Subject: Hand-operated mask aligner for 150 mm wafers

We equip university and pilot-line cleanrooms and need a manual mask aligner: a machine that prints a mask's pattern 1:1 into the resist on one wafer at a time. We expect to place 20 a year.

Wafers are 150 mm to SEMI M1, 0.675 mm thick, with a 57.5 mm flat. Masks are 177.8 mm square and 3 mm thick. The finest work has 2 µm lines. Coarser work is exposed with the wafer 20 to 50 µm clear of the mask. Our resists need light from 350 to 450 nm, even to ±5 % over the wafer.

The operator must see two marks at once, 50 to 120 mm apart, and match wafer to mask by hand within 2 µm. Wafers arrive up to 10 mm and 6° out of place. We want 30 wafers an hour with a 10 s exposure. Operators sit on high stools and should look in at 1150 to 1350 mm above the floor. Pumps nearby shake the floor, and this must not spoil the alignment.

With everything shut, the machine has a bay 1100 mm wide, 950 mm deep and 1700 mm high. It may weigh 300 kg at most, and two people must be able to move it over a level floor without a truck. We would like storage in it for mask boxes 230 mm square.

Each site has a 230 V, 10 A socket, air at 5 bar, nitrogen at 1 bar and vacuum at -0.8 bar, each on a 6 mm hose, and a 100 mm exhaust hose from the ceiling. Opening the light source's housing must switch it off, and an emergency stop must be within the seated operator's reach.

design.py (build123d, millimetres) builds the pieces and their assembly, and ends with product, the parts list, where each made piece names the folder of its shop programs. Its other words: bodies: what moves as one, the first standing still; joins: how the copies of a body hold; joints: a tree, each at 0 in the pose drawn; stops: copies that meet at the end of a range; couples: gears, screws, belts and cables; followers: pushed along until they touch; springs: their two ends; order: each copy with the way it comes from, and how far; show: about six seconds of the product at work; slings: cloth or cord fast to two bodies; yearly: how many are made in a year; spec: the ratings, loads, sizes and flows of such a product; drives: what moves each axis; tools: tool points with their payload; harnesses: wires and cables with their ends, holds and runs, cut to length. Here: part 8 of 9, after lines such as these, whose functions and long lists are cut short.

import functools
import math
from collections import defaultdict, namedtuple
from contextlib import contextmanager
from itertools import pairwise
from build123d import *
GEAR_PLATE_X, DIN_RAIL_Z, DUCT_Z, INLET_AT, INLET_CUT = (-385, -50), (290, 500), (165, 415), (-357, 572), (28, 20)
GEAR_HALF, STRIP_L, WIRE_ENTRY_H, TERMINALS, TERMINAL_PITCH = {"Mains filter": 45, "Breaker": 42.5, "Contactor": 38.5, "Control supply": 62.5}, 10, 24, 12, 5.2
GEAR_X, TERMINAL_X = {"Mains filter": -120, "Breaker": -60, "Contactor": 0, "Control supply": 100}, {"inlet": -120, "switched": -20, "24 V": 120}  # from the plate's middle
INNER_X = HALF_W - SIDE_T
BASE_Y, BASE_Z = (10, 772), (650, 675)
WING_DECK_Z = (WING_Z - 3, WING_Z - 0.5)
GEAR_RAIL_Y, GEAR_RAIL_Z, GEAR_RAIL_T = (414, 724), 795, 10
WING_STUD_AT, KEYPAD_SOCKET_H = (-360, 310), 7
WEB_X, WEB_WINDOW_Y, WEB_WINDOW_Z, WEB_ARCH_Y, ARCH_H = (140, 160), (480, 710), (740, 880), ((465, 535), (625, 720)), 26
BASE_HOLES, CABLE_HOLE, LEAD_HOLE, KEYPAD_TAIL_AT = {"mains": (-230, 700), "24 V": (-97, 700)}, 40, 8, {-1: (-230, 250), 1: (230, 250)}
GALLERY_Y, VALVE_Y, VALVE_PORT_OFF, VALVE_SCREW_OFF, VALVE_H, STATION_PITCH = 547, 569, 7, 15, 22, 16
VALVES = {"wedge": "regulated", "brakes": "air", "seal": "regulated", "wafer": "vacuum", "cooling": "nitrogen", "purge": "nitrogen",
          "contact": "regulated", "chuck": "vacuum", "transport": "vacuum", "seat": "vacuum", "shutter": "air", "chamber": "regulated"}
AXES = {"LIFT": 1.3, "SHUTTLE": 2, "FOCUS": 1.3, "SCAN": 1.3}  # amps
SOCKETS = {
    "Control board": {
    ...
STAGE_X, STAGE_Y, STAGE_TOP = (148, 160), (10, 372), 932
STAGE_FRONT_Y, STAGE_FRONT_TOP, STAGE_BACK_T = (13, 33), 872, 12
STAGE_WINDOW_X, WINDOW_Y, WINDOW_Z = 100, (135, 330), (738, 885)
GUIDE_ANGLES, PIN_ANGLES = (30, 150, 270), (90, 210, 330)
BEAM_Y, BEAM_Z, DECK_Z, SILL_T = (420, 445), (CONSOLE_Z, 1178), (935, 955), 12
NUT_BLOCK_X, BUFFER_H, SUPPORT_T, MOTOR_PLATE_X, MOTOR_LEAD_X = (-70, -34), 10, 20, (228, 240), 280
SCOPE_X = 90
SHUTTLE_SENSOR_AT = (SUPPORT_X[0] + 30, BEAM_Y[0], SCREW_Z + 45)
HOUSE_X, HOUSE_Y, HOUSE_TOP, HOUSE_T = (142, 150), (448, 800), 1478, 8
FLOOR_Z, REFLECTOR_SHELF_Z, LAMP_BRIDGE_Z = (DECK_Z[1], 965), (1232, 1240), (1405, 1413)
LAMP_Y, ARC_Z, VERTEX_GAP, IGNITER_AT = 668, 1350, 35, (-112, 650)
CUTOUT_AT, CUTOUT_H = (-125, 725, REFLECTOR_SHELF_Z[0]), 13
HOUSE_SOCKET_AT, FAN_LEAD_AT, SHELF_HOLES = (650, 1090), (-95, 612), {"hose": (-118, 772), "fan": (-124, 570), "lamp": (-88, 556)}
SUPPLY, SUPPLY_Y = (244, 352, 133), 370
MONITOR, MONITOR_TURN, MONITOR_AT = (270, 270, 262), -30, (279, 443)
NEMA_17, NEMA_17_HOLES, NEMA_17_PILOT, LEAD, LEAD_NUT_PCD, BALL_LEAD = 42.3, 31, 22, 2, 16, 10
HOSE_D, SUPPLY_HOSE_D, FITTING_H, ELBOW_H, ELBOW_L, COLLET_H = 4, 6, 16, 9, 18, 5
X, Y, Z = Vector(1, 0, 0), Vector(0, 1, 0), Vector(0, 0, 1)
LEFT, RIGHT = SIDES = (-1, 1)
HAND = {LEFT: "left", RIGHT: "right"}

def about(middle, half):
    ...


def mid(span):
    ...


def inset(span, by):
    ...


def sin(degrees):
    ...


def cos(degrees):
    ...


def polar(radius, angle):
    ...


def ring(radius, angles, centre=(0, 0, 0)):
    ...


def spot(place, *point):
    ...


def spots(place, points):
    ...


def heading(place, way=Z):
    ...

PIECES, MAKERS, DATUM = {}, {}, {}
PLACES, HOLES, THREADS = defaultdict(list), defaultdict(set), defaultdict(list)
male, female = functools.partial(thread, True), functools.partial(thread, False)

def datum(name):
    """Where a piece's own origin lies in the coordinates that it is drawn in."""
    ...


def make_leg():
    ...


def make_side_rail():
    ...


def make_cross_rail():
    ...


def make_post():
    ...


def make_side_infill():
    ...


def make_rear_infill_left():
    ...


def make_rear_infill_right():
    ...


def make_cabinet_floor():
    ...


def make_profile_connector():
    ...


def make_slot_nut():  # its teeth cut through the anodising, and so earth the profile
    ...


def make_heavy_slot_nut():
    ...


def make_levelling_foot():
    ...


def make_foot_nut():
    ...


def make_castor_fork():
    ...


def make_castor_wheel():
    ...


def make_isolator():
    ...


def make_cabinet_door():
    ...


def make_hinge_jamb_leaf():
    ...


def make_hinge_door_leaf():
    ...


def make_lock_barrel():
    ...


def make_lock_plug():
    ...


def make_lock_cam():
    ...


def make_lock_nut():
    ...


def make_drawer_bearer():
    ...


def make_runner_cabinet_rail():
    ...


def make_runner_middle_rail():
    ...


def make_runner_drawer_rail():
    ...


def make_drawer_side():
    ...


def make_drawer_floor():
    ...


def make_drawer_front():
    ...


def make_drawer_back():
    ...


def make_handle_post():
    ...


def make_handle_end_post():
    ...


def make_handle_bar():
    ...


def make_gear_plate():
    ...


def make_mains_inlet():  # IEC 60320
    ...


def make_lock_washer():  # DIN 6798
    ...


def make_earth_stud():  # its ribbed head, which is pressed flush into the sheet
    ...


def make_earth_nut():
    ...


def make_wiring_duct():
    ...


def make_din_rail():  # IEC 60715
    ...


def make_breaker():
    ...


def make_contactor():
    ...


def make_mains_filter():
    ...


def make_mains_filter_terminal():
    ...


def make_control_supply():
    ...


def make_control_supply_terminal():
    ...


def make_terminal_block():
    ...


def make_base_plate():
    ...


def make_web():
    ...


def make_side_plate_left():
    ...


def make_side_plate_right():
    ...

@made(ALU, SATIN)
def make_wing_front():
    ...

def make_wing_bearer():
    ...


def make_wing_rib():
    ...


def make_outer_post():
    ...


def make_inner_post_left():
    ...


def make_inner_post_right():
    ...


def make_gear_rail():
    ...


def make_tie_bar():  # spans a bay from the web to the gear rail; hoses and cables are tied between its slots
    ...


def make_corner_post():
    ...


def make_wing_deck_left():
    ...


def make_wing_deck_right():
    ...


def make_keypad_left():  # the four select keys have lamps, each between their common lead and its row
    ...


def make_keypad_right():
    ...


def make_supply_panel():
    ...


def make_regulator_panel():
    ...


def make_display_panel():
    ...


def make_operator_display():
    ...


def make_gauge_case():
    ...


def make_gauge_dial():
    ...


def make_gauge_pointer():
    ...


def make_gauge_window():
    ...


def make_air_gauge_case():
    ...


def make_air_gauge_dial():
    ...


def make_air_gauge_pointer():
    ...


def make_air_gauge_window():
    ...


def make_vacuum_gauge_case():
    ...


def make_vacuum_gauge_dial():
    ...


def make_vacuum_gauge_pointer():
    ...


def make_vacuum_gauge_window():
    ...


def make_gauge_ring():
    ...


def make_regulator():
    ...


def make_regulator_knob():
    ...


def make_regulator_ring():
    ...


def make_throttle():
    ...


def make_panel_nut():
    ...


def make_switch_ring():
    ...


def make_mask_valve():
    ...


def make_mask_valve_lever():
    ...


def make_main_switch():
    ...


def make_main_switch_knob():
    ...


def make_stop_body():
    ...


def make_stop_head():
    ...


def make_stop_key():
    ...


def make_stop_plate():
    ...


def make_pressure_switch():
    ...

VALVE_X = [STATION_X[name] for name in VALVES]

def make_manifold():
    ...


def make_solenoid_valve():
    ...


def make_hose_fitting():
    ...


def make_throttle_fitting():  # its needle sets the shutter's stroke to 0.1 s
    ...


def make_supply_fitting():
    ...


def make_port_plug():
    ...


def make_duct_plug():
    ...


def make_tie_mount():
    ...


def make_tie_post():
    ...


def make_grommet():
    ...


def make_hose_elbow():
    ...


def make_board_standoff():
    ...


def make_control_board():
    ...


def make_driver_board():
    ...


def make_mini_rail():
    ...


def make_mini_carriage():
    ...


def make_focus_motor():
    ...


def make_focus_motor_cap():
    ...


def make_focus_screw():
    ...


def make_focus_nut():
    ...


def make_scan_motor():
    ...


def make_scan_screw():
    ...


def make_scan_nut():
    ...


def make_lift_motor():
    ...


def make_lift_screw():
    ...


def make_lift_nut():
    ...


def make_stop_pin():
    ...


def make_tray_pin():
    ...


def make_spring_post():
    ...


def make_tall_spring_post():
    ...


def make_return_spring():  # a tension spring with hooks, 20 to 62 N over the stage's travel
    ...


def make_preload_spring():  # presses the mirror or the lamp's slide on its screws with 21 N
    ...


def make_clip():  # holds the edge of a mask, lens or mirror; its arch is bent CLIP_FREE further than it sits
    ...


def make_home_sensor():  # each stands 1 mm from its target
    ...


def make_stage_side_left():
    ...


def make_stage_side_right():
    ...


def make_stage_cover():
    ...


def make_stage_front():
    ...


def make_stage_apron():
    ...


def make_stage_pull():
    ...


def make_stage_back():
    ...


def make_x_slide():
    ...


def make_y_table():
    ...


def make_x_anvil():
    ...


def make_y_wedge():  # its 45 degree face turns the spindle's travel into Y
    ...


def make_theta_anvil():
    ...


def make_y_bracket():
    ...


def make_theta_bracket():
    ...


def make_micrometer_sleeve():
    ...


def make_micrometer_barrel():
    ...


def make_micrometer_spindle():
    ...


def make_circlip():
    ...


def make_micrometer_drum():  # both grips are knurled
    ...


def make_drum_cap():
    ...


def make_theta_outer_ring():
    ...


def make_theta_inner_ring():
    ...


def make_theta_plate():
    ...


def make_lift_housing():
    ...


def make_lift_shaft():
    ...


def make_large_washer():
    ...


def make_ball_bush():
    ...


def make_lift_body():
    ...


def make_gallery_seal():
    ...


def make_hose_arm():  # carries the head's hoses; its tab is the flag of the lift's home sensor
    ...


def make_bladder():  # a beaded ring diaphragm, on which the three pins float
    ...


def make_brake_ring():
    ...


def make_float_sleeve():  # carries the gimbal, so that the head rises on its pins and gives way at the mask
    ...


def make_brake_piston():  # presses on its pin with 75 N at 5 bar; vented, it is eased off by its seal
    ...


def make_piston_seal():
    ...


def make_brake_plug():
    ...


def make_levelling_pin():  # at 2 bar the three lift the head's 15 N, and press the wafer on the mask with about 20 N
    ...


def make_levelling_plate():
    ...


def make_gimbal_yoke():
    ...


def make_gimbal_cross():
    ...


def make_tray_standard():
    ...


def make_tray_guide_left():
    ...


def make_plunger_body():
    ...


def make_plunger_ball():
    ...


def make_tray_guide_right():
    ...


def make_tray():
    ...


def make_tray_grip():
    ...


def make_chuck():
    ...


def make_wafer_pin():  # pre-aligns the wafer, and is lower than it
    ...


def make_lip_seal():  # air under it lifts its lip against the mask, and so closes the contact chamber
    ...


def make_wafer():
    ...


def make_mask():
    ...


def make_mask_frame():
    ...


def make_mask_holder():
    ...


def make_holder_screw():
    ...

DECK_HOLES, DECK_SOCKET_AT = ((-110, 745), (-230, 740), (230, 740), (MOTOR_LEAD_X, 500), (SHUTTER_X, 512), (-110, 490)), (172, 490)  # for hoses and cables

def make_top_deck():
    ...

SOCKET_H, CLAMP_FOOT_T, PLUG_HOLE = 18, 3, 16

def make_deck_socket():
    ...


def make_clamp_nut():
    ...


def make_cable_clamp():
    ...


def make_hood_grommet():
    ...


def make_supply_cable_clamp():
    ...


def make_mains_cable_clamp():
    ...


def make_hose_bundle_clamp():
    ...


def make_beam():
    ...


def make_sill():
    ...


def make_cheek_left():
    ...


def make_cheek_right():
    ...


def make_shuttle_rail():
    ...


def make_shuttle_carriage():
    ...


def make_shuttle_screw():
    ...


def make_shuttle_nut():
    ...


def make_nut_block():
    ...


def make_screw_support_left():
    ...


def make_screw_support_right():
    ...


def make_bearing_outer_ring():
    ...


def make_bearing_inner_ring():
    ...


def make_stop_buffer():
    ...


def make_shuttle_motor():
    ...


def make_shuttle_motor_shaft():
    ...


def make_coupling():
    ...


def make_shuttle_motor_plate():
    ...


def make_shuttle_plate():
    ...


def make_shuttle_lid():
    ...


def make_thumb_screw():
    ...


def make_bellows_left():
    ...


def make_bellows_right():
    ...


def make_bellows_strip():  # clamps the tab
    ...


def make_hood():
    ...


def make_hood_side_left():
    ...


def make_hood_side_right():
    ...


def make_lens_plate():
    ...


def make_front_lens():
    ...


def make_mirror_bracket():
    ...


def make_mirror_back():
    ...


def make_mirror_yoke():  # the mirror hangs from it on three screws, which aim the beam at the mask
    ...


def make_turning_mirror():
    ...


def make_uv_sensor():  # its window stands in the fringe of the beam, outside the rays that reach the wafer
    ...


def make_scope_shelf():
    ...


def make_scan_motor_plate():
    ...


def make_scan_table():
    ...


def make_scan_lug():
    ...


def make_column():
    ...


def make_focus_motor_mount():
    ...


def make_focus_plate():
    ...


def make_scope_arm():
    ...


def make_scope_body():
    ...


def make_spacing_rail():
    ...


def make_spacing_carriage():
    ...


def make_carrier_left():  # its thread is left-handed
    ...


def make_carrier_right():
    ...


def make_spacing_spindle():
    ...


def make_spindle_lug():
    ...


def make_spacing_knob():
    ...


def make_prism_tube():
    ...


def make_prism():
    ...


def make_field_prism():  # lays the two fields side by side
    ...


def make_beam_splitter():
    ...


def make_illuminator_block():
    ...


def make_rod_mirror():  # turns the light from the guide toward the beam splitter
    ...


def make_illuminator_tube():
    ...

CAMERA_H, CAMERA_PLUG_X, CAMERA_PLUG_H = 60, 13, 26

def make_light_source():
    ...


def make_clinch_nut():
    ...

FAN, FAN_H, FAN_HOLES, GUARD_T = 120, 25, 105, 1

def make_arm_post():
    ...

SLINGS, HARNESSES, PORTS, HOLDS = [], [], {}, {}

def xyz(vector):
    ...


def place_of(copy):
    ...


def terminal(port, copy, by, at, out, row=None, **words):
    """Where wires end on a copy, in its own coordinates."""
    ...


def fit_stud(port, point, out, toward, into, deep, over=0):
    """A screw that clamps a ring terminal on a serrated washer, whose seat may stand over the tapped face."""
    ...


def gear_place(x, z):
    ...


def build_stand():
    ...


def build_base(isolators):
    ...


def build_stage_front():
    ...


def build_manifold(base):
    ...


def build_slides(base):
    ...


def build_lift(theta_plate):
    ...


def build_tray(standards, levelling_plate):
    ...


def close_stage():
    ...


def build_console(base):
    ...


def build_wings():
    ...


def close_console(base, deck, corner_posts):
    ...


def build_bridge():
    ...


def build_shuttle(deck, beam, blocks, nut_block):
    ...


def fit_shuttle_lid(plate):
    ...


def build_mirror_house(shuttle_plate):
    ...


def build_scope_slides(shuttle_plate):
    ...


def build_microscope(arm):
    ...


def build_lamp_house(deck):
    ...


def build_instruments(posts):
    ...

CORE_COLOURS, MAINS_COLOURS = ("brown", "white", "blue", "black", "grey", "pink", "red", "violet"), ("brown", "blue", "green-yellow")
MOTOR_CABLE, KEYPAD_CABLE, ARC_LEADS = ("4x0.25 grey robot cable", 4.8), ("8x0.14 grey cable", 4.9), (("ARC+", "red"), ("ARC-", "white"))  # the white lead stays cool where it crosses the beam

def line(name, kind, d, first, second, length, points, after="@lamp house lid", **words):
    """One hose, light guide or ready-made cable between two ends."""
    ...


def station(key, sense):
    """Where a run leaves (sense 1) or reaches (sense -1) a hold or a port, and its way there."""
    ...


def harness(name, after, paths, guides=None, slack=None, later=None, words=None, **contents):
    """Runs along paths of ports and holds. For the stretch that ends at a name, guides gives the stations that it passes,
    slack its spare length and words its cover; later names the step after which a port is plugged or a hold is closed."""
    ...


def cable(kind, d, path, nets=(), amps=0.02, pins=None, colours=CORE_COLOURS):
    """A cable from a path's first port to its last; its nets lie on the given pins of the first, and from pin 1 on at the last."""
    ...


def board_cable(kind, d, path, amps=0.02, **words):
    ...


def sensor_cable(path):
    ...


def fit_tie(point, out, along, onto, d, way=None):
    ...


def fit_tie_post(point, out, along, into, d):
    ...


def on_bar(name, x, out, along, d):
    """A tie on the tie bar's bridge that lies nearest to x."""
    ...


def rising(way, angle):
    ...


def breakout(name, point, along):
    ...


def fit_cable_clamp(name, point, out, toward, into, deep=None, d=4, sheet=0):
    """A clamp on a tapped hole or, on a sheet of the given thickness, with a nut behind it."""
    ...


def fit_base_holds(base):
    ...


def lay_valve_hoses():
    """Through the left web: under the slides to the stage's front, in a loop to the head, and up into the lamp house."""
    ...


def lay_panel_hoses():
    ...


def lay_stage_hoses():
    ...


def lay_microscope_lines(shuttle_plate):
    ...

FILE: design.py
def wire_cabinet():
    """Inlet, filter, breaker and contactor feed the switched terminals and the control supply. Terminals of one net are bridged."""
    low, high = DUCT_Z
    stubs = {f"{name} terminals": (f"Terminal block-{k + 1}", x, -25, high, TERMINAL_PITCH) for k, (name, x) in enumerate(TERMINAL_X.items())}
    for name, x in GEAR_X.items():
        for k, (end, side, z) in enumerate((("top", 1, high), ("foot", -1, low)), 1):
            copy, y = (f"{name} terminal-{k}", GEAR_HALF[name]) if f"{name} terminal" in PIECES else (f"{name}-1", side * GEAR_HALF[name])
            stubs[f"{name.split()[-1].lower()} {end}"] = (copy, x, y, z, 8)
    for port, (copy, _, y, _, pitch) in stubs.items():
        terminal(port, copy, "ferrule", (0, y, WIRE_ENTRY_H), Y * math.copysign(1, y), heading(place_of(copy).inverse(), X), pitch=pitch)
    in_duct = lambda x, z: spot(gear_place(x, z), 0, 0, WIRE_ENTRY_H)
    forks = {z: {x: breakout(f"{name} duct at {x}", in_duct(x, z), X) for x in xs} for name, z, xs in (("lower", low, (-120, -60, 0, 40)), ("upper", high, (-120, -80, -60, -20, 0, 40, 100)))}
    runs = [{"via": [forks[z][a], b - a, forks[z][b]], "in": f"Wiring duct-{k + 1}"} for k, z in enumerate(DUCT_Z) for a, b in pairwise(forks[z])]
    runs.append({"via": [forks[low][40], high - low + 3, forks[high][40]], "dressed": True})
    for port, x, z in [(port, x, z) for port, (_, x, _, z, _) in stubs.items()] + [("plate earth", -80, high), ("filter earth", GEAR_X["Mains filter"], low)]:
        near = min(forks[z], key=lambda at: abs(at - x))
        length = round((station(port, 1)[0] - in_duct(x, z)).length + abs(near - x) + (3 if near == x else -4))
        runs.append({"via": [forks[z][near], length, *[xyz(in_duct(x, z))] * (near != x), port], "dressed": True})
    live, neutral, earth, plus, minus = (f"1.5 mm2 {colour}" for colour in (*MAINS_COLOURS, "red", "white"))
    wires = [["PE", "inlet terminals.3", "filter earth.1", earth], ["PE", "inlet terminals.4", "plate earth.1", earth], ["PE", "inlet terminals.5", "switched terminals.5", earth],
             ["PE", "switched terminals.6", "supply foot.3", earth], ["L2", "breaker top.1", "switched terminals.9", live, 0.1], ["N2", "breaker top.2", "contactor top.4", neutral, 0.1],
             ["COIL", "switched terminals.12", "contactor top.3", live, 0.1], ["24V_IN", "supply top.1", "24 V terminals.1", plus, 6], ["GND", "supply top.2", "24 V terminals.3", minus, 6],
             ["GND>PE", "24 V terminals.5", "switched terminals.7", earth]]
    for pin, (net, wire) in enumerate((("L", live), ("N", neutral)), 1):
        links = (("inlet terminals", "filter top"), ("filter foot", "breaker foot"), ("breaker top", "contactor top"))
        wires += [[f"{net}{k or ''}", f"{a}.{pin}", f"{b}.{pin}", wire, 7] for k, (a, b) in enumerate(links)]
        wires += [[f"{net}3", f"contactor foot.{pin}", f"switched terminals.{2 * pin - 1}", wire, 7], [f"{net}3", f"switched terminals.{2 * pin}", f"supply foot.{pin}", wire, 1.2]]
    HARNESSES.append({"name": "Cabinet", "after": "Mains inlet-1", "ends": {port: PORTS[port] for port in (*stubs, "plate earth", "filter earth")},
                      "holds": {fork: HOLDS[fork] for z in DUCT_Z for fork in forks[z].values()}, "runs": runs, "wires": wires})
    terminal("inlet", "Mains inlet-1", "spade 4.8", (0, 0, -17), -Z, X, pitch=7)
    terminal("inlet top", "Terminal block-1", "ferrule", (0, 25, WIRE_ENTRY_H), Y, X, pitch=TERMINAL_PITCH)
    wires = [[net, f"inlet.{pin}", f"inlet top.{k + 1}", wire, 7 * (net != "PE")] for k, (net, pin, wire) in enumerate((("L", 1, live), ("N", 3, neutral), ("PE", 2, earth)))]
    harness("Inlet", "Mains inlet-1", [("inlet", "inlet top")], slack={"inlet top": 4}, wires=wires)
    terminal("bonding", "Terminal block-1", "ferrule", (5 * TERMINAL_PITCH, 25, WIRE_ENTRY_H), Y, X, pitch=TERMINAL_PITCH)
    paths = [("bonding", "bonding tie", stud) for stud in ("stand earth", "cabinet earth")]
    wires = [["PE", f"bonding.{pin}", f"{path[-1]}.1", "2.5 mm2 green-yellow"] for pin, path in enumerate(paths, 1)]
    harness("Stand earth", "Lock cam-1", paths, slack={"cabinet earth": 50}, wires=wires)


def fit_wiring_holds(base):
    sill, lintel = WEB_WINDOW_Z
    ties = {"left lintel": (LEFT, 665, lintel, X, 7), "right lintel": (RIGHT, 665, lintel, X, 7), "24 V lintel": (RIGHT, 615, lintel, X, 12), "sensor lintel": (RIGHT, 516, lintel, -X, 4),
            "valves right": (RIGHT, 650, sill, -X, 8), "valves left": (LEFT, 630, sill, -X, 8), "panel right": (RIGHT, 610, sill, -X, 8), "stage sill": (RIGHT, 570, sill, -X, 6)}
    for name, (side, y, z, along, d) in ties.items():
        HOLDS[name] = fit_tie((side * mid(WEB_X), y, z), Z if z == sill else -Z, along, f"Web-{SIDES.index(side) + 1}", d, X * -side)
    for name, side, z, d in (("panel left", LEFT, 830, 8), ("lift jamb", RIGHT, 781, 5)):
        HOLDS[name] = fit_tie((side * mid(WEB_X), WEB_WINDOW_Y[0], z), Y, -X, f"Web-{SIDES.index(side) + 1}", d, X * -side)
    ties = {"left wing": (-415, 410, 290, 13), "left lead": (-215, 405, 260, 5), "left tail": (-230, 315, 270, 5),
            "beside boards": (420, 510, 270, 5), "right lead": (365, 410, 210, 5), "right tail": (250, 330, 240, 5)}
    posts = {"24 V post": (-25, 690, -20, 14), "valves middle": (0, 640, 180, 8), "panel middle": (10, 570, 205, 8), "panel post": (212, 607, 180, 8)}
    for fit, holds in ((fit_tie, ties), (fit_tie_post, posts)):
        HOLDS.update({name: fit((x, y, BASE_Z[1]), Z, polar(1, angle), base, d) for name, (x, y, angle, d) in holds.items()})
    for k, (side, wall_at, rail_y, slope, d) in enumerate(((LEFT, (600, 850), 525, -60, 13), (RIGHT, (495, 835), 590, 30, 5)), 1):
        HOLDS[f"{HAND[side]} wall"] = fit_tie((side * INNER_X, *wall_at), X * -side, -Y, f"Side plate {HAND[side]}-1", d)
        HOLDS[f"{HAND[side]} rail"] = fit_tie((side * (INNER_X - GEAR_RAIL_T), rail_y, GEAR_RAIL_Z), X * -side, rising(-Y, slope), f"Gear rail-{k}", d)
    HOLDS["beside web"] = fit_tie_post((-WEB_X[1], DECK_HOLES[1][1], 860), -X, Z, "Web-1", 7)
    HOLDS["stage web"] = fit_tie((WEB_X[0], 450, 835), -X, -Y, "Web-2", 6)
    HOLDS["stage back"] = fit_tie((STAGE_WINDOW_X, STAGE_Y[1] - STAGE_BACK_T / 2, 835), -X, -Y, "Stage back-1", 6)
    HOLDS["lift cable"] = fit_cable_clamp("Cable clamp", (WEB_X[0], 440, 768), -X, Z, "Web-2") | {"along": xyz(-Y)}
    fit_stud("web earth", (-WEB_X[1], 740, 830), -X, -Z, "Web-1", 8)
    for name, sockets in SOCKETS.items():
        PORTS.update({use: {"board": f"{name}-1", "ref": f"J{k + 1}", "out": xyz(Z), "keyed": "label"} for k, use in enumerate(sockets)})


def fit_deck_holds(deck):
    ties = {"deck rear": (-75, 700, -50, 4), "deck": (0, 600, -55, 4), "under deck": (10, 480, 190, 4)}
    posts = {"mains left": (-350, 660, 190, 13), "mains middle": (0, 665, 0, 7), "24 V middle": (70, 630, -25, 14), "behind hoses": (-290, 492, 180, 4), "over boards": (280, 590, 225, 4)}
    for fit, holds in ((fit_tie, ties), (fit_tie_post, posts)):
        HOLDS.update({name: fit((x, y, DECK_Z[0]), -Z, polar(1, angle), deck, d) for name, (x, y, angle, d) in holds.items()})


def wire_supplies():
    """Mains to the lamp supply and the monitor, the contactor's loop through both switches, and 24 V to the boards."""
    terminal("mains", "Terminal block-2", "ferrule", (0, 25, WIRE_ENTRY_H), Y, X, pitch=TERMINAL_PITCH)
    terminal("main switch", "Main switch-1", "ferrule", (0, 10, -36), Y, X, pitch=5)
    terminal("emergency stop", "Stop body-1", "ferrule", (0, 10, -36), Y, X, pitch=5)
    terminal("lamp supply", "Lamp supply-1", "C13", (22, SUPPLY[1] - 2, 60), Y, X)
    terminal("monitor", "Monitor-1", "C13", (20, MONITOR[1], 80), Y, X)
    trunk = ("mains", "mains riser", breakout("mains fork", (*BASE_HOLES["mains"], 715), Z))
    wing, fed = (*trunk, "mains left", "left wall", "left rail", "left wing"), ("L3", "N3", "PE")
    cables = [("3x1.5 black cable", 7.1, (*trunk, "beside web", "left post", "left arm", "lamp supply"), fed, 5.5, (1, 3, 5), MAINS_COLOURS),
              ("3x1 black cable", 6.3, (*trunk, "left lintel", "mains middle", "right lintel", "right post", "right arm", "monitor"), fed, 0.2, (2, 4, 6), MAINS_COLOURS),
              ("2x1 grey cable", 6.1, (*wing, "emergency stop"), ("L2", "STOP"), 0.1, (9, 10), ("brown", "black")),
              ("2x1 grey cable", 6.1, (*wing, "main switch"), ("STOP", "COIL"), 0.1, (11, 12), ("brown", "black"))]
    guides = {f"{HAND[side]} post": [((*at, DECK_Z[0] - 5), Z), ((*at, DECK_Z[1] + 5), Z)] for side, at in zip(SIDES, DECK_HOLES[1:])}
    guides |= {"mains fork": [((*BASE_HOLES["mains"], BASE_Z[0]), Z)], "left wing": [((-440, 478, 715), rising(-Y, -45))], "lamp supply": [((-318, 796, 1298), Z)], "monitor": [((455, 740, 1312), Z)]}
    later = dict.fromkeys(("emergency stop", "main switch", "wing earth"), "Switch ring-3") | {"lamp supply": "Lamp supply-1", "monitor": "Monitor-1"}
    later |= dict.fromkeys(("mains left", "mains middle", "left post", "left arm", "right post", "right arm"), "@bridge")
    earths = [["PE", "mains.7", "web earth.1", "2.5 mm2 green-yellow"], ["PE", "mains.8", "wing earth.1", "1.5 mm2 green-yellow"]]
    harness("Mains", PORTS["web earth"]["on"], [*(c[2] for c in cables), (*trunk, "web earth"), (*wing, "wing earth")], guides, later=later, cables=[cable(*c) for c in cables], wires=earths)
    terminal("24 V", "Terminal block-3", "ferrule", (0, 25, WIRE_ENTRY_H), Y, X, pitch=TERMINAL_PITCH)
    paths = [("24 V", "24 V riser", "24 V post", "24 V middle", "24 V lintel", f"{name} power") for name in ("control", "driver")]
    guides = {"24 V post": [((*BASE_HOLES["24 V"], z), Z) for z in inset(BASE_Z, -5)]}
    cables = [cable("2x1.5 grey cable", 6.9, path, ("24V_IN", "GND"), amps, (pin, pin + 2)) for path, amps, pin in zip(paths, (1.5, 4), (1, 2))]
    harness("24 V", PORTS["web earth"]["on"], paths, guides, {"24 V middle": 14}, later={"24 V middle": "@bridge"}, cables=cables)


def wire_control_board():
    after, paths, wires = PORTS["web earth"]["on"], [], []
    forks = [breakout(f"valve fork {k + 1}", (x + 2 * STATION_PITCH, 630, 750), -X) for k, x in enumerate(VALVE_X[-4::-3])]
    for k, name in enumerate(VALVES):
        terminal(f"{name} coil", f"Solenoid valve-{k + 1}", "JST PH 2", (10, 0, 36), X, Y, keyed="label")
        paths.append(("valves", "valves right", "valves middle", "valves left", *forks[:3 - k // 3], f"{name} coil"))
        wires += [["+24V", f"valves.{k + 1 + len(VALVES)}", f"{name} coil.1", "AWG26 red", 0.1], [name.upper(), f"valves.{k + 1}", f"{name} coil.2", "AWG26 black", 0.1]]
    harness("Valves", after, paths, words=dict.fromkeys(("valves right", "valves middle", "valves left", *forks), {"cover": "spiral"}), wires=wires)
    for k, name in enumerate(("air pressure", "wafer vacuum")):
        terminal(name, f"Pressure switch-{k + 1}", "lead", (0, 12, -38), -Z)
    for side in SIDES:
        foil = f"Keypad {HAND[side]}-1"
        terminal(f"{HAND[side]} keys", foil, "JST PH 8", Vector(*KEYPAD_TAIL_AT[side], WING_DECK_Z[1] - KEYPAD_SOCKET_H) - place_of(foil).position, -Z, X)
    trunk = ("panel post", "panel right", "panel middle", "panel left")
    switches = [("air sensor", *trunk, "behind hoses", "air pressure"), ("wafer sensor", *trunk, "wafer vacuum")]
    keys = ("left keypad", *trunk, on_bar("keypad bar", -190, Y, -Z, 5), "left lead", "left tail", "left keys")
    guides = {"wafer vacuum": [((-250, 468, 845), polar(1, 255))], "air pressure": [((-382, 468, 850), -Y)]}  # each passes between two hoses
    harness("Left panel", after, [*switches, keys], guides, {"left keys": 9}, later={"behind hoses": "@bridge"}, cables=[*map(sensor_cable, switches), board_cable(*KEYPAD_CABLE, keys)])
    keys = ("right keypad", "beside boards", "right lead", "right tail", "right keys")
    harness("Right keypad", after, [keys], cables=[board_cable(*KEYPAD_CABLE, keys)])
    terminal("screen", "Operator display-1", "pluggable 3.81 4", (50, 0, -30), -Z, X)
    path = ("display", "right rail", "right wall", "screen")
    harness("Display", after, [path], cables=[board_cable("4x0.25 grey screened cable", 5, path, 0.25)])
    terminal("lift home", "Home sensor-1", "lead", (14, 0, 4), X)
    terminal("tray home", "Home sensor-2", "lead", (10, -4, 4), -Y)
    paths = [(f"{name} sensor", "stage sill", "stage web", "stage back", f"{name} home") for name in ("lift", "tray")]
    guides = {"stage web": [((100, 535, 790), -Y)], "lift home": [((68, 295, 800), polar(1, 255)), ((50, 232, 813), polar(1, 255))], "tray home": [((92, 312, 872), Z)]}
    harness("Stage sensors", after, paths, guides, {"lift home": 22, "tray home": 6}, cables=[*map(sensor_cable, paths)])
    terminal("shuttle home", "Home sensor-3", "lead", (14, 0, 4), X)
    path = ("shuttle sensor", "over boards", "sensor lintel", "under deck", "behind beam", "shuttle home")
    guides = {"behind beam": [((-80, 483, 905), -X), *(((*DECK_HOLES[5], z), Z) for z in inset(DECK_Z, -3))],
              "shuttle home": [(Vector(SHUTTLE_SENSOR_AT) + (32, 41, -16), Z), (Vector(SHUTTLE_SENSOR_AT) + (32, 25, 0), -Y)]}
    harness("Shuttle sensor", "Sill-1", [path], guides, cables=[sensor_cable(path)])


def wire_driver_board():
    after = PORTS["web earth"]["on"]
    PORTS["control link"]["exit"], PORTS["driver link"]["exit"] = xyz(-Y), xyz(Y)
    line("Board link", "ribbon 14-way", 1, PORTS["control link"], PORTS["driver link"], 58, [(360, 565, 708)], after)
    terminal("lift coils", "Lift motor-1", "lead", (0, NEMA_17 / 2, -23), Y)
    path = ("lift motor", "lift jamb", "lift cable", "lift coils")
    guides = {"lift cable": [((128, 468, 781), -Y)], "lift coils": [((55, 366, 785), polar(1, 220))]}
    harness("Lift motor", after, [path], guides, {"lift coils": 12}, cables=[board_cable(*MOTOR_CABLE, path, AXES["LIFT"])])
    terminal("shuttle coils", "Shuttle motor-1", "lead", (NEMA_17 / 2, 0, MOTOR_PLATE_X[1] - MOTOR_LEAD_X), X)
    path = ("shuttle motor", on_bar("shuttle bar", MOTOR_LEAD_X + 8, Y, Z, 5), "shuttle coils")
    harness("Shuttle motor", "Sill-1", [path], {"shuttle coils": [((*DECK_HOLES[3], DECK_Z[1]), Z)]}, cables=[board_cable(*MOTOR_CABLE, path, AXES["SHUTTLE"])])
    terminal("deck socket", "Deck socket-1", "solder", (0, 0, -10), -Z, pins={str(k + 1): xyz(p) for k, p in enumerate(ring(5, range(0, 360, 30), (*DECK_SOCKET_AT, DECK_Z[1] - 10)))})
    amps = [AXES["FOCUS"]] * 4 + [AXES["SCAN"]] * 4 + [0.9, 0.9, 0.02, 0.02]
    wires = [[net, f"microscope.{k + 1}", f"deck socket.{k + 1}", f"AWG24 {CORE_COLOURS[k % 8]}", amps[k]] for k, net in enumerate(SOCKETS["Driver board"]["microscope"].nets)]
    PORTS["microscope"]["fitted_in_place"] = True
    path = ("microscope", on_bar("socket bar", 262, -Y, rising(-X, 60), 7), "deck socket")
    harness("Deck socket", "Sill-1", [path], words=dict.fromkeys(path[1:], {"cover": "braid"}), wires=wires)


def wire_lamp_house():
    """The lamp supply's one cable brings the arc's current and the fan's, and takes back the loop through the door's switch, the lid's and the thermal cut-out."""
    terminal("lamp output", "Lamp supply-1", "M23 8", (70, SUPPLY[1] - 2, 60), Y)
    terminal("house socket", "House socket-1", "M23 8", (0, 0, SOCKET_H), Z)
    path = ("lamp output", "house socket")
    harness("Lamp cable", "Monitor-1", [path], {"house socket": [((-268, 842, 1270), -Z), ((-290, 715, 1112), Vector(0, -cos(30), -sin(30)))]}, cables=[cable("black lamp cable", 12, path) | {"amps": 26}])
    pins = spots(place_of("House socket-1"), ring(8, range(0, 360, 45), (0, 0, -HOUSE_T)))
    terminal("house pins", "House socket-1", "solder", (0, 0, -HOUSE_T), -Z, pins={str(k + 1): xyz(p) for k, p in enumerate(pins)})
    terminal("igniter", "Igniter-1", "ferrule", (18, 0, 62), Z, Y, pitch=9)
    terminal("interlock", "Door switch-1", "ferrule", (0, -46, 10), -Y, X, pitch=6)
    terminal("lid interlock", "Door switch-2", "ferrule", (0, -46, 10), -Y, X, pitch=6)
    terminal("fan", "Fan-1", "lead", (-FAN / 2, FAN_LEAD_AT[1] - LAMP_Y + 12, 20), -X)
    terminal("cutout", "Thermal cutout-1", "spade 4.8", (0, 0, CUTOUT_H), Z, X, pitch=9)
    trunk = ("house pins", breakout("house fork", (-HOUSE_X[0] + 30, *HOUSE_SOCKET_AT), X))
    loop, fan_path = (*trunk, breakout("loop fork", (-98, 708, 1098), polar(1, 125))), (*trunk, "fan low", "fan high", "fan")
    paths = [(*trunk, "igniter"), (*trunk, "house earth"), (*loop, "interlock"), (*loop, "lid loop", "lid interlock"), (*loop, "cutout"), fan_path]
    guides = {"loop fork": [((-88, 675, 1098), Y)], "lid loop": [((-106, 745, 1160), Z), ((-112, 770, REFLECTOR_SHELF_Z[0]), Z)], "house earth": [((-94, 650, 1110), Z)], "fan low": [((-88, 628, 1108), -Y)], "fan": [((*FAN_LEAD_AT, HOUSE_TOP - 4), Z)]}
    wires = [[net, f"house pins.{k}", f"igniter.{k}", f"4 mm2 {colour} silicone", 26] for k, (net, colour) in enumerate(ARC_LEADS, 1)]
    wires.append(["PE", "house pins.3", "house earth.1", "4 mm2 green-yellow silicone"])
    links = (("house pins.5", "interlock.1"), ("interlock.2", "lid interlock.1"), ("lid interlock.2", "cutout.1"), ("cutout.2", "house pins.6"))
    wires += [[f"LOOP{k}", *ends, "0.5 mm2 orange silicone", 0.1] for k, ends in enumerate(links, 1)]
    harness("Lamp house", "@lamp house lid", paths, guides, wires=wires, cables=[cable("2x0.25 red silicone cable", HOSE_D, fan_path, ("FAN+", "FAN-"), 0.2, (7, 8))])
    harness("Door earth", "@lamp house lid", [("wall earth", "door earth")], slack={"door earth": 30}, wires=[["PE", "wall earth.1", "door earth.1", "2.5 mm2 green-yellow silicone"]])
    for (net, colour), y, path in zip(ARC_LEADS, about(0, 34), (("lamp lead", "anode"), ("cathode",))):
        terminal(f"{path[-1]} post", "Igniter-1", "screw", (0, y, 74), Z)
        guides = {"lamp lead": [((*SHELF_HOLES["lamp"], REFLECTOR_SHELF_Z[0]), Z)], "cathode": [((-75, LAMP_Y + 4, 1200), Z)]}
        run = (f"{path[-1]} post", *path)
        if path[-1] == "cathode":  # this lead also carries the igniter's pulse
            lead = {"cables": [cable(f"1x6 {colour} silicone high-voltage cable 30 kV", 6.5, run, [net], 26, colours=[colour])]}
        else:
            lead = {"wires": [[net, f"{run[0]}.1", f"{run[-1]}.1", f"6 mm2 {colour} silicone", 26]]}
        harness(f"{path[-1]} lead".capitalize(), "@lamp house", [run], guides, **lead)


def wire_camera():
    for name, at, toward in (("lid front", (90, 560), X), ("lid rear", (130, 760), -Y)):
        HOLDS[name] = fit_cable_clamp("Twin clamp", (*at, HOUSE_TOP), Z, toward, "House lid-1", HOUSE_T)
    paths = []
    for k, (name, by) in enumerate((("video", "BNC"), ("power", "M8 4"))):
        terminal(f"camera {name}", f"Camera socket-{k + 1}", by, (0, 0, CAMERA_PLUG_H), Z)
        terminal(f"monitor {name}", "Monitor-1", by, (-72 + 22 * k, MONITOR[1], 210), Y)
        paths.append((f"camera {name}", "lid front", "lid rear", f"monitor {name}"))
    guides = {"lid front": [((SCOPE_X, 300, 1575), Y)], "monitor video": [((340, 774, 1492), X)], "monitor power": [((358, 770, 1500), X)]}
    harness("Camera", HOLDS["lid rear"]["by"], paths, guides, {"lid front": 55}, cables=[cable("black coax", 3.6, paths[0]), cable("black robot cable", 4, paths[1]) | {"amps": 0.2}])


def build_machine():
    base = build_base(build_stand())
    build_stage_front()
    build_manifold(base)
    fit_base_holds(base)
    theta_plate, standards = build_slides(base)
    build_tray(standards, build_lift(theta_plate))
    close_stage()
    corner_posts = build_console(base)
    fit_wiring_holds(base)
    build_wings()
    deck, beam, blocks, nut_block, arm_posts = build_bridge()
    shuttle_plate = build_shuttle(deck, beam, blocks, nut_block)
    build_mirror_house(shuttle_plate)
    fit_shuttle_lid(shuttle_plate)
    build_microscope(build_scope_slides(shuttle_plate))
    build_lamp_house(deck)
    lay_stage_hoses()
    lay_microscope_lines(shuttle_plate)
    build_instruments(arm_posts)
    close_console(base, deck, corner_posts)
    lay_valve_hoses()
    lay_panel_hoses()
    wire_cabinet()
    wire_supplies()
    wire_control_board()
    wire_driver_board()
    wire_lamp_house()
    wire_camera()


build_machine()


def places(name):
    return [place * Pos(datum(name)) for place in PLACES[name]]


def threads(name, tapped=True):
    """A piece's threads about its own origin, with or without the holes that are tapped for screws."""
    holes = [female(h.d, h.mouth, Vector(h.mouth) + Vector(h.way) * h.depth) for h in sorted(HOLES[name]) if tapped and h.kind == "tap"]
    return [{**t, "from": xyz(t["from"] - datum(name)), "to": xyz(t["to"] - datum(name))} for t in THREADS[name] + holes]


def inside(port):
    return Vector(PORTS[port]["at"]) - Vector(PORTS[port]["out"]) * 3


def flow(medium, bar, port, to, clear, **words):
    return {"of": medium, "bar": bar, "in": xyz(inside(port)), "out": xyz(to), "bore": clear, **words}


def all_three(name, value):
    return {f"{name} {k + 1}": value for k in range(len(PIN_ANGLES))}


def parts_list():
    return {name: {**entry, "threads": own} if (own := threads(name, "bought" in entry)) else entry for name, entry in PIECES.items()}


if __name__ == "__main__":
    assembly = Compound(children=[
        *[place * make_cross_rail() for place in places("Cross rail")],  # Cross rail
        *[place * make_profile_connector() for place in places("Profile connector")],  # Profile connector
        *[place * make_post() for place in places("Post")],  # Post
        *[place * make_slot_nut() for place in places("Slot nut")],  # Slot nut
        *[place * make_side_rail() for place in places("Side rail")],  # Side rail
        *[place * make_heavy_slot_nut() for place in places("Heavy slot nut")],  # Heavy slot nut
        *[place * make_side_infill() for place in places("Side infill")],  # Side infill
        *[place * make_castor_fork() for place in places("Castor fork")],  # Castor fork
        *[place * make_castor_wheel() for place in places("Castor wheel")],  # Castor wheel
        *[place * make_isolator() for place in places("Isolator")],  # Isolator
        *[place * make_cabinet_floor() for place in places("Cabinet floor")],  # Cabinet floor
        *[place * make_rear_infill_left() for place in places("Rear infill left")],  # Rear infill left
        *[place * make_leg() for place in places("Leg")],  # Leg
        *[place * make_rear_infill_right() for place in places("Rear infill right")],  # Rear infill right
        *[place * make_gear_plate() for place in places("Gear plate")],  # Gear plate
        *[place * make_din_rail() for place in places("Din rail")],  # Din rail
        *[place * make_mains_filter_terminal() for place in places("Mains filter terminal")],  # Mains filter terminal
        *[place * make_mains_filter() for place in places("Mains filter")],  # Mains filter
        *[place * make_breaker() for place in places("Breaker")],  # Breaker
        *[place * make_contactor() for place in places("Contactor")],  # Contactor
        *[place * make_control_supply_terminal() for place in places("Control supply terminal")],  # Control supply terminal
        *[place * make_control_supply() for place in places("Control supply")],  # Control supply
        *[place * make_terminal_block() for place in places("Terminal block")],  # Terminal block
        *[place * make_wiring_duct() for place in places("Wiring duct")],  # Wiring duct
        *[place * make_lock_washer() for place in places("Lock washer")],  # Lock washer
        *[place * make_mains_cable_clamp() for place in places("Mains cable clamp")],  # Mains cable clamp
        *[place * make_supply_cable_clamp() for place in places("Supply cable clamp")],  # Supply cable clamp
        *[place * make_mains_inlet() for place in places("Mains inlet")],  # Mains inlet
        *[place * make_levelling_foot() for place in places("Levelling foot")],  # Levelling foot
        *[place * make_foot_nut() for place in places("Foot nut")],  # Foot nut
        *[place * make_drawer_bearer() for place in places("Drawer bearer")],  # Drawer bearer
        *[place * make_runner_cabinet_rail() for place in places("Runner cabinet rail")],  # Runner cabinet rail
        *[place * make_runner_middle_rail() for place in places("Runner middle rail")],  # Runner middle rail
        *[place * make_drawer_back() for place in places("Drawer back")],  # Drawer back
        *[place * make_drawer_side() for place in places("Drawer side")],  # Drawer side
        *[place * make_drawer_floor() for place in places("Drawer floor")],  # Drawer floor
        *[place * make_drawer_front() for place in places("Drawer front")],  # Drawer front
        *[place * make_runner_drawer_rail() for place in places("Runner drawer rail")],  # Runner drawer rail
        *[place * make_handle_end_post() for place in places("Handle end post")],  # Handle end post
        *[place * make_handle_post() for place in places("Handle post")],  # Handle post
        *[place * make_handle_bar() for place in places("Handle bar")],  # Handle bar
        *[place * make_hinge_jamb_leaf() for place in places("Hinge jamb leaf")],  # Hinge jamb leaf
        *[place * make_hinge_door_leaf() for place in places("Hinge door leaf")],  # Hinge door leaf
        *[place * make_cabinet_door() for place in places("Cabinet door")],  # Cabinet door
        *[place * make_lock_barrel() for place in places("Lock barrel")],  # Lock barrel
        *[place * make_lock_plug() for place in places("Lock plug")],  # Lock plug
        *[place * make_lock_nut() for place in places("Lock nut")],  # Lock nut
        *[place * make_lock_cam() for place in places("Lock cam")],  # Lock cam
        *[place * make_base_plate() for place in places("Base plate")],  # Base plate
        *[place * make_web() for place in places("Web")],  # Web
        *[place * make_stage_side_left() for place in places("Stage side left")],  # Stage side left
        *[place * make_stage_cover() for place in places("Stage cover")],  # Stage cover
        *[place * make_wing_rib() for place in places("Wing rib")],  # Wing rib
        *[place * make_inner_post_left() for place in places("Inner post left")],  # Inner post left
        *[place * make_stage_side_right() for place in places("Stage side right")],  # Stage side right
        *[place * make_inner_post_right() for place in places("Inner post right")],  # Inner post right
        *[place * make_stage_back() for place in places("Stage back")],  # Stage back
        *[place * make_grommet() for place in places("Grommet")],  # Grommet
        *[place * make_clinch_nut() for place in places("Clinch nut")],  # Clinch nut
        *[place * make_stage_front() for place in places("Stage front")],  # Stage front
        *[place * make_stage_pull() for place in places("Stage pull")],  # Stage pull
        *[place * make_hose_elbow() for place in places("Hose elbow")],  # Hose elbow
        *[place * make_hose_fitting() for place in places("Hose fitting")],  # Hose fitting
        *[place * make_throttle_fitting() for place in places("Throttle fitting")],  # Throttle fitting
        *[place * make_port_plug() for place in places("Port plug")],  # Port plug
        *[place * make_manifold() for place in places("Manifold")],  # Manifold
        *[place * make_supply_fitting() for place in places("Supply fitting")],  # Supply fitting
        *[place * make_solenoid_valve() for place in places("Solenoid valve")],  # Solenoid valve
        *[place * make_tie_mount() for place in places("Tie mount")],  # Tie mount
        *[place * make_hose_bundle_clamp() for place in places("Hose bundle clamp")],  # Hose bundle clamp
        *[place * make_mini_rail() for place in places("Mini rail")],  # Mini rail
        *[place * make_mini_carriage() for place in places("Mini carriage")],  # Mini carriage
        *[place * make_stop_pin() for place in places("Stop pin")],  # Stop pin
        *[place * make_spring_post() for place in places("Spring post")],  # Spring post
        *[place * make_return_spring() for place in places("Return spring")],  # Return spring
        *[place * make_x_slide() for place in places("X slide")],  # X slide
        *[place * make_x_anvil() for place in places("X anvil")],  # X anvil
        *[place * make_y_bracket() for place in places("Y bracket")],  # Y bracket
        *[place * make_y_table() for place in places("Y table")],  # Y table
        *[place * make_y_wedge() for place in places("Y wedge")],  # Y wedge
        *[place * make_theta_bracket() for place in places("Theta bracket")],  # Theta bracket
        *[place * make_tray_standard() for place in places("Tray standard")],  # Tray standard
        *[place * make_theta_outer_ring() for place in places("Theta outer ring")],  # Theta outer ring
        *[place * make_theta_inner_ring() for place in places("Theta inner ring")],  # Theta inner ring
        *[place * make_tall_spring_post() for place in places("Tall spring post")],  # Tall spring post
        *[place * make_theta_plate() for place in places("Theta plate")],  # Theta plate
        *[place * make_theta_anvil() for place in places("Theta anvil")],  # Theta anvil
        *[place * make_micrometer_sleeve() for place in places("Micrometer sleeve")],  # Micrometer sleeve
        *[place * make_micrometer_barrel() for place in places("Micrometer barrel")],  # Micrometer barrel
        *[place * make_micrometer_spindle() for place in places("Micrometer spindle")],  # Micrometer spindle
        *[place * make_micrometer_drum() for place in places("Micrometer drum")],  # Micrometer drum
        *[place * make_drum_cap() for place in places("Drum cap")],  # Drum cap
        *[place * make_circlip() for place in places("Circlip")],  # Circlip
        *[place * make_lift_housing() for place in places("Lift housing")],  # Lift housing
        *[place * make_lift_motor() for place in places("Lift motor")],  # Lift motor
        *[place * make_lift_screw() for place in places("Lift screw")],  # Lift screw
        *[place * make_lift_shaft() for place in places("Lift shaft")],  # Lift shaft
        *[place * make_home_sensor() for place in places("Home sensor")],  # Home sensor
        *[place * make_lift_body() for place in places("Lift body")],  # Lift body
        *[place * make_ball_bush() for place in places("Ball bush")],  # Ball bush
        *[place * make_lift_nut() for place in places("Lift nut")],  # Lift nut
        *[place * make_hose_arm() for place in places("Hose arm")],  # Hose arm
        *[place * make_large_washer() for place in places("Large washer")],  # Large washer
        *[place * make_bladder() for place in places("Bladder")],  # Bladder
        *[place * make_gallery_seal() for place in places("Gallery seal")],  # Gallery seal
        *[place * make_brake_ring() for place in places("Brake ring")],  # Brake ring
        *[place * make_clamp_nut() for place in places("Clamp nut")],  # Clamp nut
        *[place * make_brake_piston() for place in places("Brake piston")],  # Brake piston
        *[place * make_piston_seal() for place in places("Piston seal")],  # Piston seal
        *[place * make_brake_plug() for place in places("Brake plug")],  # Brake plug
        *[place * make_levelling_pin() for place in places("Levelling pin")],  # Levelling pin
        *[place * make_float_sleeve() for place in places("Float sleeve")],  # Float sleeve
        *[place * make_gimbal_yoke() for place in places("Gimbal yoke")],  # Gimbal yoke
        *[place * make_gimbal_cross() for place in places("Gimbal cross")],  # Gimbal cross
        *[place * make_levelling_plate() for place in places("Levelling plate")],  # Levelling plate
        *[place * make_stage_apron() for place in places("Stage apron")],  # Stage apron
        *[place * make_tray_guide_left() for place in places("Tray guide left")],  # Tray guide left
        *[place * make_tray_guide_right() for place in places("Tray guide right")],  # Tray guide right
        *[place * make_tray() for place in places("Tray")],  # Tray
        *[place * make_tray_grip() for place in places("Tray grip")],  # Tray grip
        *[place * make_duct_plug() for place in places("Duct plug")],  # Duct plug
        *[place * make_plunger_body() for place in places("Plunger body")],  # Plunger body
        *[place * make_plunger_ball() for place in places("Plunger ball")],  # Plunger ball
        *[place * make_tray_pin() for place in places("Tray pin")],  # Tray pin
        *[place * make_chuck() for place in places("Chuck")],  # Chuck
        *[place * make_wafer_pin() for place in places("Wafer pin")],  # Wafer pin
        *[place * make_lip_seal() for place in places("Lip seal")],  # Lip seal
        *[place * make_wafer() for place in places("Wafer")],  # Wafer
        *[place * make_mask_frame() for place in places("Mask frame")],  # Mask frame
        *[place * make_mask_holder() for place in places("Mask holder")],  # Mask holder
        *[place * make_mask() for place in places("Mask")],  # Mask
        *[place * make_clip() for place in places("Clip")],  # Clip
        *[place * make_holder_screw() for place in places("Holder screw")],  # Holder screw
        *[place * make_board_standoff() for place in places("Board standoff")],  # Board standoff
        *[place * make_control_board() for place in places("Control board")],  # Control board
        *[place * make_driver_board() for place in places("Driver board")],  # Driver board
        *[place * make_side_plate_left() for place in places("Side plate left")],  # Side plate left
        *[place * make_wing_bearer() for place in places("Wing bearer")],  # Wing bearer
        *[place * make_outer_post() for place in places("Outer post")],  # Outer post
        *[place * make_corner_post() for place in places("Corner post")],  # Corner post
        *[place * make_gear_rail() for place in places("Gear rail")],  # Gear rail
        *[place * make_tie_bar() for place in places("Tie bar")],  # Tie bar
        *[place * make_side_plate_right() for place in places("Side plate right")],  # Side plate right
        *[place * make_supply_panel() for place in places("Supply panel")],  # Supply panel
        *[place * make_vacuum_gauge_case() for place in places("Vacuum gauge case")],  # Vacuum gauge case
        *[place * make_vacuum_gauge_dial() for place in places("Vacuum gauge dial")],  # Vacuum gauge dial
        *[place * make_vacuum_gauge_pointer() for place in places("Vacuum gauge pointer")],  # Vacuum gauge pointer
        *[place * make_vacuum_gauge_window() for place in places("Vacuum gauge window")],  # Vacuum gauge window
        *[place * make_gauge_ring() for place in places("Gauge ring")],  # Gauge ring
        *[place * make_gauge_case() for place in places("Gauge case")],  # Gauge case
        *[place * make_gauge_dial() for place in places("Gauge dial")],  # Gauge dial
        *[place * make_gauge_pointer() for place in places("Gauge pointer")],  # Gauge pointer
        *[place * make_gauge_window() for place in places("Gauge window")],  # Gauge window
        *[place * make_air_gauge_case() for place in places("Air gauge case")],  # Air gauge case
        *[place * make_air_gauge_dial() for place in places("Air gauge dial")],  # Air gauge dial

        *[place * make_air_gauge_pointer() for place in places("Air gauge pointer")],  # Air gauge pointer
        *[place * make_air_gauge_window() for place in places("Air gauge window")],  # Air gauge window
        *[place * make_mask_valve() for place in places("Mask valve")],  # Mask valve
        *[place * make_mask_valve_lever() for place in places("Mask valve lever")],  # Mask valve lever
        *[place * make_switch_ring() for place in places("Switch ring")],  # Switch ring
        *[place * make_regulator_panel() for place in places("Regulator panel")],  # Regulator panel
        *[place * make_regulator() for place in places("Regulator")],  # Regulator
        *[place * make_regulator_knob() for place in places("Regulator knob")],  # Regulator knob
        *[place * make_regulator_ring() for place in places("Regulator ring")],  # Regulator ring
        *[place * make_throttle() for place in places("Throttle")],  # Throttle
        *[place * make_panel_nut() for place in places("Panel nut")],  # Panel nut
        *[place * make_pressure_switch() for place in places("Pressure switch")],  # Pressure switch
        *[place * make_display_panel() for place in places("Display panel")],  # Display panel
        *[place * make_operator_display() for place in places("Operator display")],  # Operator display
        *[place * make_tie_post() for place in places("Tie post")],  # Tie post
        *[place * make_cable_clamp() for place in places("Cable clamp")],  # Cable clamp
        *[place * make_wing_deck_left() for place in places("Wing deck left")],  # Wing deck left
        *[place * make_earth_stud() for place in places("Earth stud")],  # Earth stud
        *[place * make_earth_nut() for place in places("Earth nut")],  # Earth nut
        *[place * make_keypad_left() for place in places("Keypad left")],  # Keypad left
        *[place * make_wing_deck_right() for place in places("Wing deck right")],  # Wing deck right
        *[place * make_keypad_right() for place in places("Keypad right")],  # Keypad right
        *[place * make_stop_plate() for place in places("Stop plate")],  # Stop plate
        *[place * make_stop_body() for place in places("Stop body")],  # Stop body
        *[place * make_stop_head() for place in places("Stop head")],  # Stop head
        *[place * make_stop_key() for place in places("Stop key")],  # Stop key
        *[place * make_main_switch() for place in places("Main switch")],  # Main switch
        *[place * make_main_switch_knob() for place in places("Main switch knob")],  # Main switch knob
        *[place * make_beam() for place in places("Beam")],  # Beam
        *[place * make_top_deck() for place in places("Top deck")],  # Top deck
        *[place * make_deck_socket() for place in places("Deck socket")],  # Deck socket
        *[place * make_arm_post() for place in places("Arm post")],  # Arm post
        *[place * make_shuttle_rail() for place in places("Shuttle rail")],  # Shuttle rail
        *[place * make_shuttle_carriage() for place in places("Shuttle carriage")],  # Shuttle carriage
        *[place * make_shuttle_screw() for place in places("Shuttle screw")],  # Shuttle screw
        *[place * make_shuttle_nut() for place in places("Shuttle nut")],  # Shuttle nut
        *[place * make_nut_block() for place in places("Nut block")],  # Nut block
        *[place * make_bearing_outer_ring() for place in places("Bearing outer ring")],  # Bearing outer ring
        *[place * make_bearing_inner_ring() for place in places("Bearing inner ring")],  # Bearing inner ring
        *[place * make_screw_support_left() for place in places("Screw support left")],  # Screw support left
        *[place * make_stop_buffer() for place in places("Stop buffer")],  # Stop buffer
        *[place * make_screw_support_right() for place in places("Screw support right")],  # Screw support right
        *[place * make_coupling() for place in places("Coupling")],  # Coupling
        *[place * make_shuttle_motor_plate() for place in places("Shuttle motor plate")],  # Shuttle motor plate
        *[place * make_shuttle_motor() for place in places("Shuttle motor")],  # Shuttle motor
        *[place * make_shuttle_motor_shaft() for place in places("Shuttle motor shaft")],  # Shuttle motor shaft
        *[place * make_sill() for place in places("Sill")],  # Sill
        *[place * make_shuttle_plate() for place in places("Shuttle plate")],  # Shuttle plate
        *[place * make_bellows_left() for place in places("Bellows left")],  # Bellows left
        *[place * make_bellows_strip() for place in places("Bellows strip")],  # Bellows strip
        *[place * make_cheek_left() for place in places("Cheek left")],  # Cheek left
        *[place * make_bellows_right() for place in places("Bellows right")],  # Bellows right
        *[place * make_cheek_right() for place in places("Cheek right")],  # Cheek right
        *[place * make_lens_plate() for place in places("Lens plate")],  # Lens plate
        *[place * make_front_lens() for place in places("Front lens")],  # Front lens
        *[place * make_mirror_bracket() for place in places("Mirror bracket")],  # Mirror bracket
        *[place * make_uv_sensor() for place in places("Uv sensor")],  # Uv sensor
        *[place * make_mirror_back() for place in places("Mirror back")],  # Mirror back
        *[place * make_turning_mirror() for place in places("Turning mirror")],  # Turning mirror
        *[place * make_preload_spring() for place in places("Preload spring")],  # Preload spring
        *[place * make_mirror_yoke() for place in places("Mirror yoke")],  # Mirror yoke
        *[place * make_hood() for place in places("Hood")],  # Hood
        *[place * make_hood_side_left() for place in places("Hood side left")],  # Hood side left
        *[place * make_hood_side_right() for place in places("Hood side right")],  # Hood side right
        *[place * make_hood_grommet() for place in places("Hood grommet")],  # Hood grommet
        *[place * make_shuttle_lid() for place in places("Shuttle lid")],  # Shuttle lid
        *[place * make_thumb_screw() for place in places("Thumb screw")],  # Thumb screw
        *[place * make_scope_shelf() for place in places("Scope shelf")],  # Scope shelf
        *[place * make_scan_motor_plate() for place in places("Scan motor plate")],  # Scan motor plate
        *[place * make_scan_motor() for place in places("Scan motor")],  # Scan motor
        *[place * make_scan_screw() for place in places("Scan screw")],  # Scan screw
        *[place * make_scan_table() for place in places("Scan table")],  # Scan table
        *[place * make_column() for place in places("Column")],  # Column
        *[place * make_scan_lug() for place in places("Scan lug")],  # Scan lug
        *[place * make_scan_nut() for place in places("Scan nut")],  # Scan nut
        *[place * make_light_source() for place in places("Light source")],  # Light source
        *[place * make_focus_plate() for place in places("Focus plate")],  # Focus plate
        *[place * make_scope_arm() for place in places("Scope arm")],  # Scope arm
        *[place * make_focus_nut() for place in places("Focus nut")],  # Focus nut
        *[place * make_focus_motor_mount() for place in places("Focus motor mount")],  # Focus motor mount
        *[place * make_focus_motor() for place in places("Focus motor")],  # Focus motor
        *[place * make_focus_motor_cap() for place in places("Focus motor cap")],  # Focus motor cap
        *[place * make_focus_screw() for place in places("Focus screw")],  # Focus screw
        *[place * make_scope_body() for place in places("Scope body")],  # Scope body
        *[place * make_field_prism() for place in places("Field prism")],  # Field prism
        *[place * make_spacing_rail() for place in places("Spacing rail")],  # Spacing rail
        *[place * make_spacing_carriage() for place in places("Spacing carriage")],  # Spacing carriage
        *[place * make_spacing_spindle() for place in places("Spacing spindle")],  # Spacing spindle
        *[place * make_carrier_left() for place in places("Carrier left")],  # Carrier left
        *[place * make_beam_splitter() for place in places("Beam splitter")],  # Beam splitter
        *[place * make_prism_tube() for place in places("Prism tube")],  # Prism tube
        *[place * make_prism() for place in places("Prism")],  # Prism
        *[place * make_spindle_lug() for place in places("Spindle lug")],  # Spindle lug
        *[place * make_carrier_right() for place in places("Carrier right")],  # Carrier right
        *[place * make_spacing_knob() for place in places("Spacing knob")],  # Spacing knob
        *[place * make_illuminator_block() for place in places("Illuminator block")],  # Illuminator block
        *[place * make_illuminator_tube() for place in places("Illuminator tube")],  # Illuminator tube
        *[place * make_rod_mirror() for place in places("Rod mirror")],  # Rod mirror
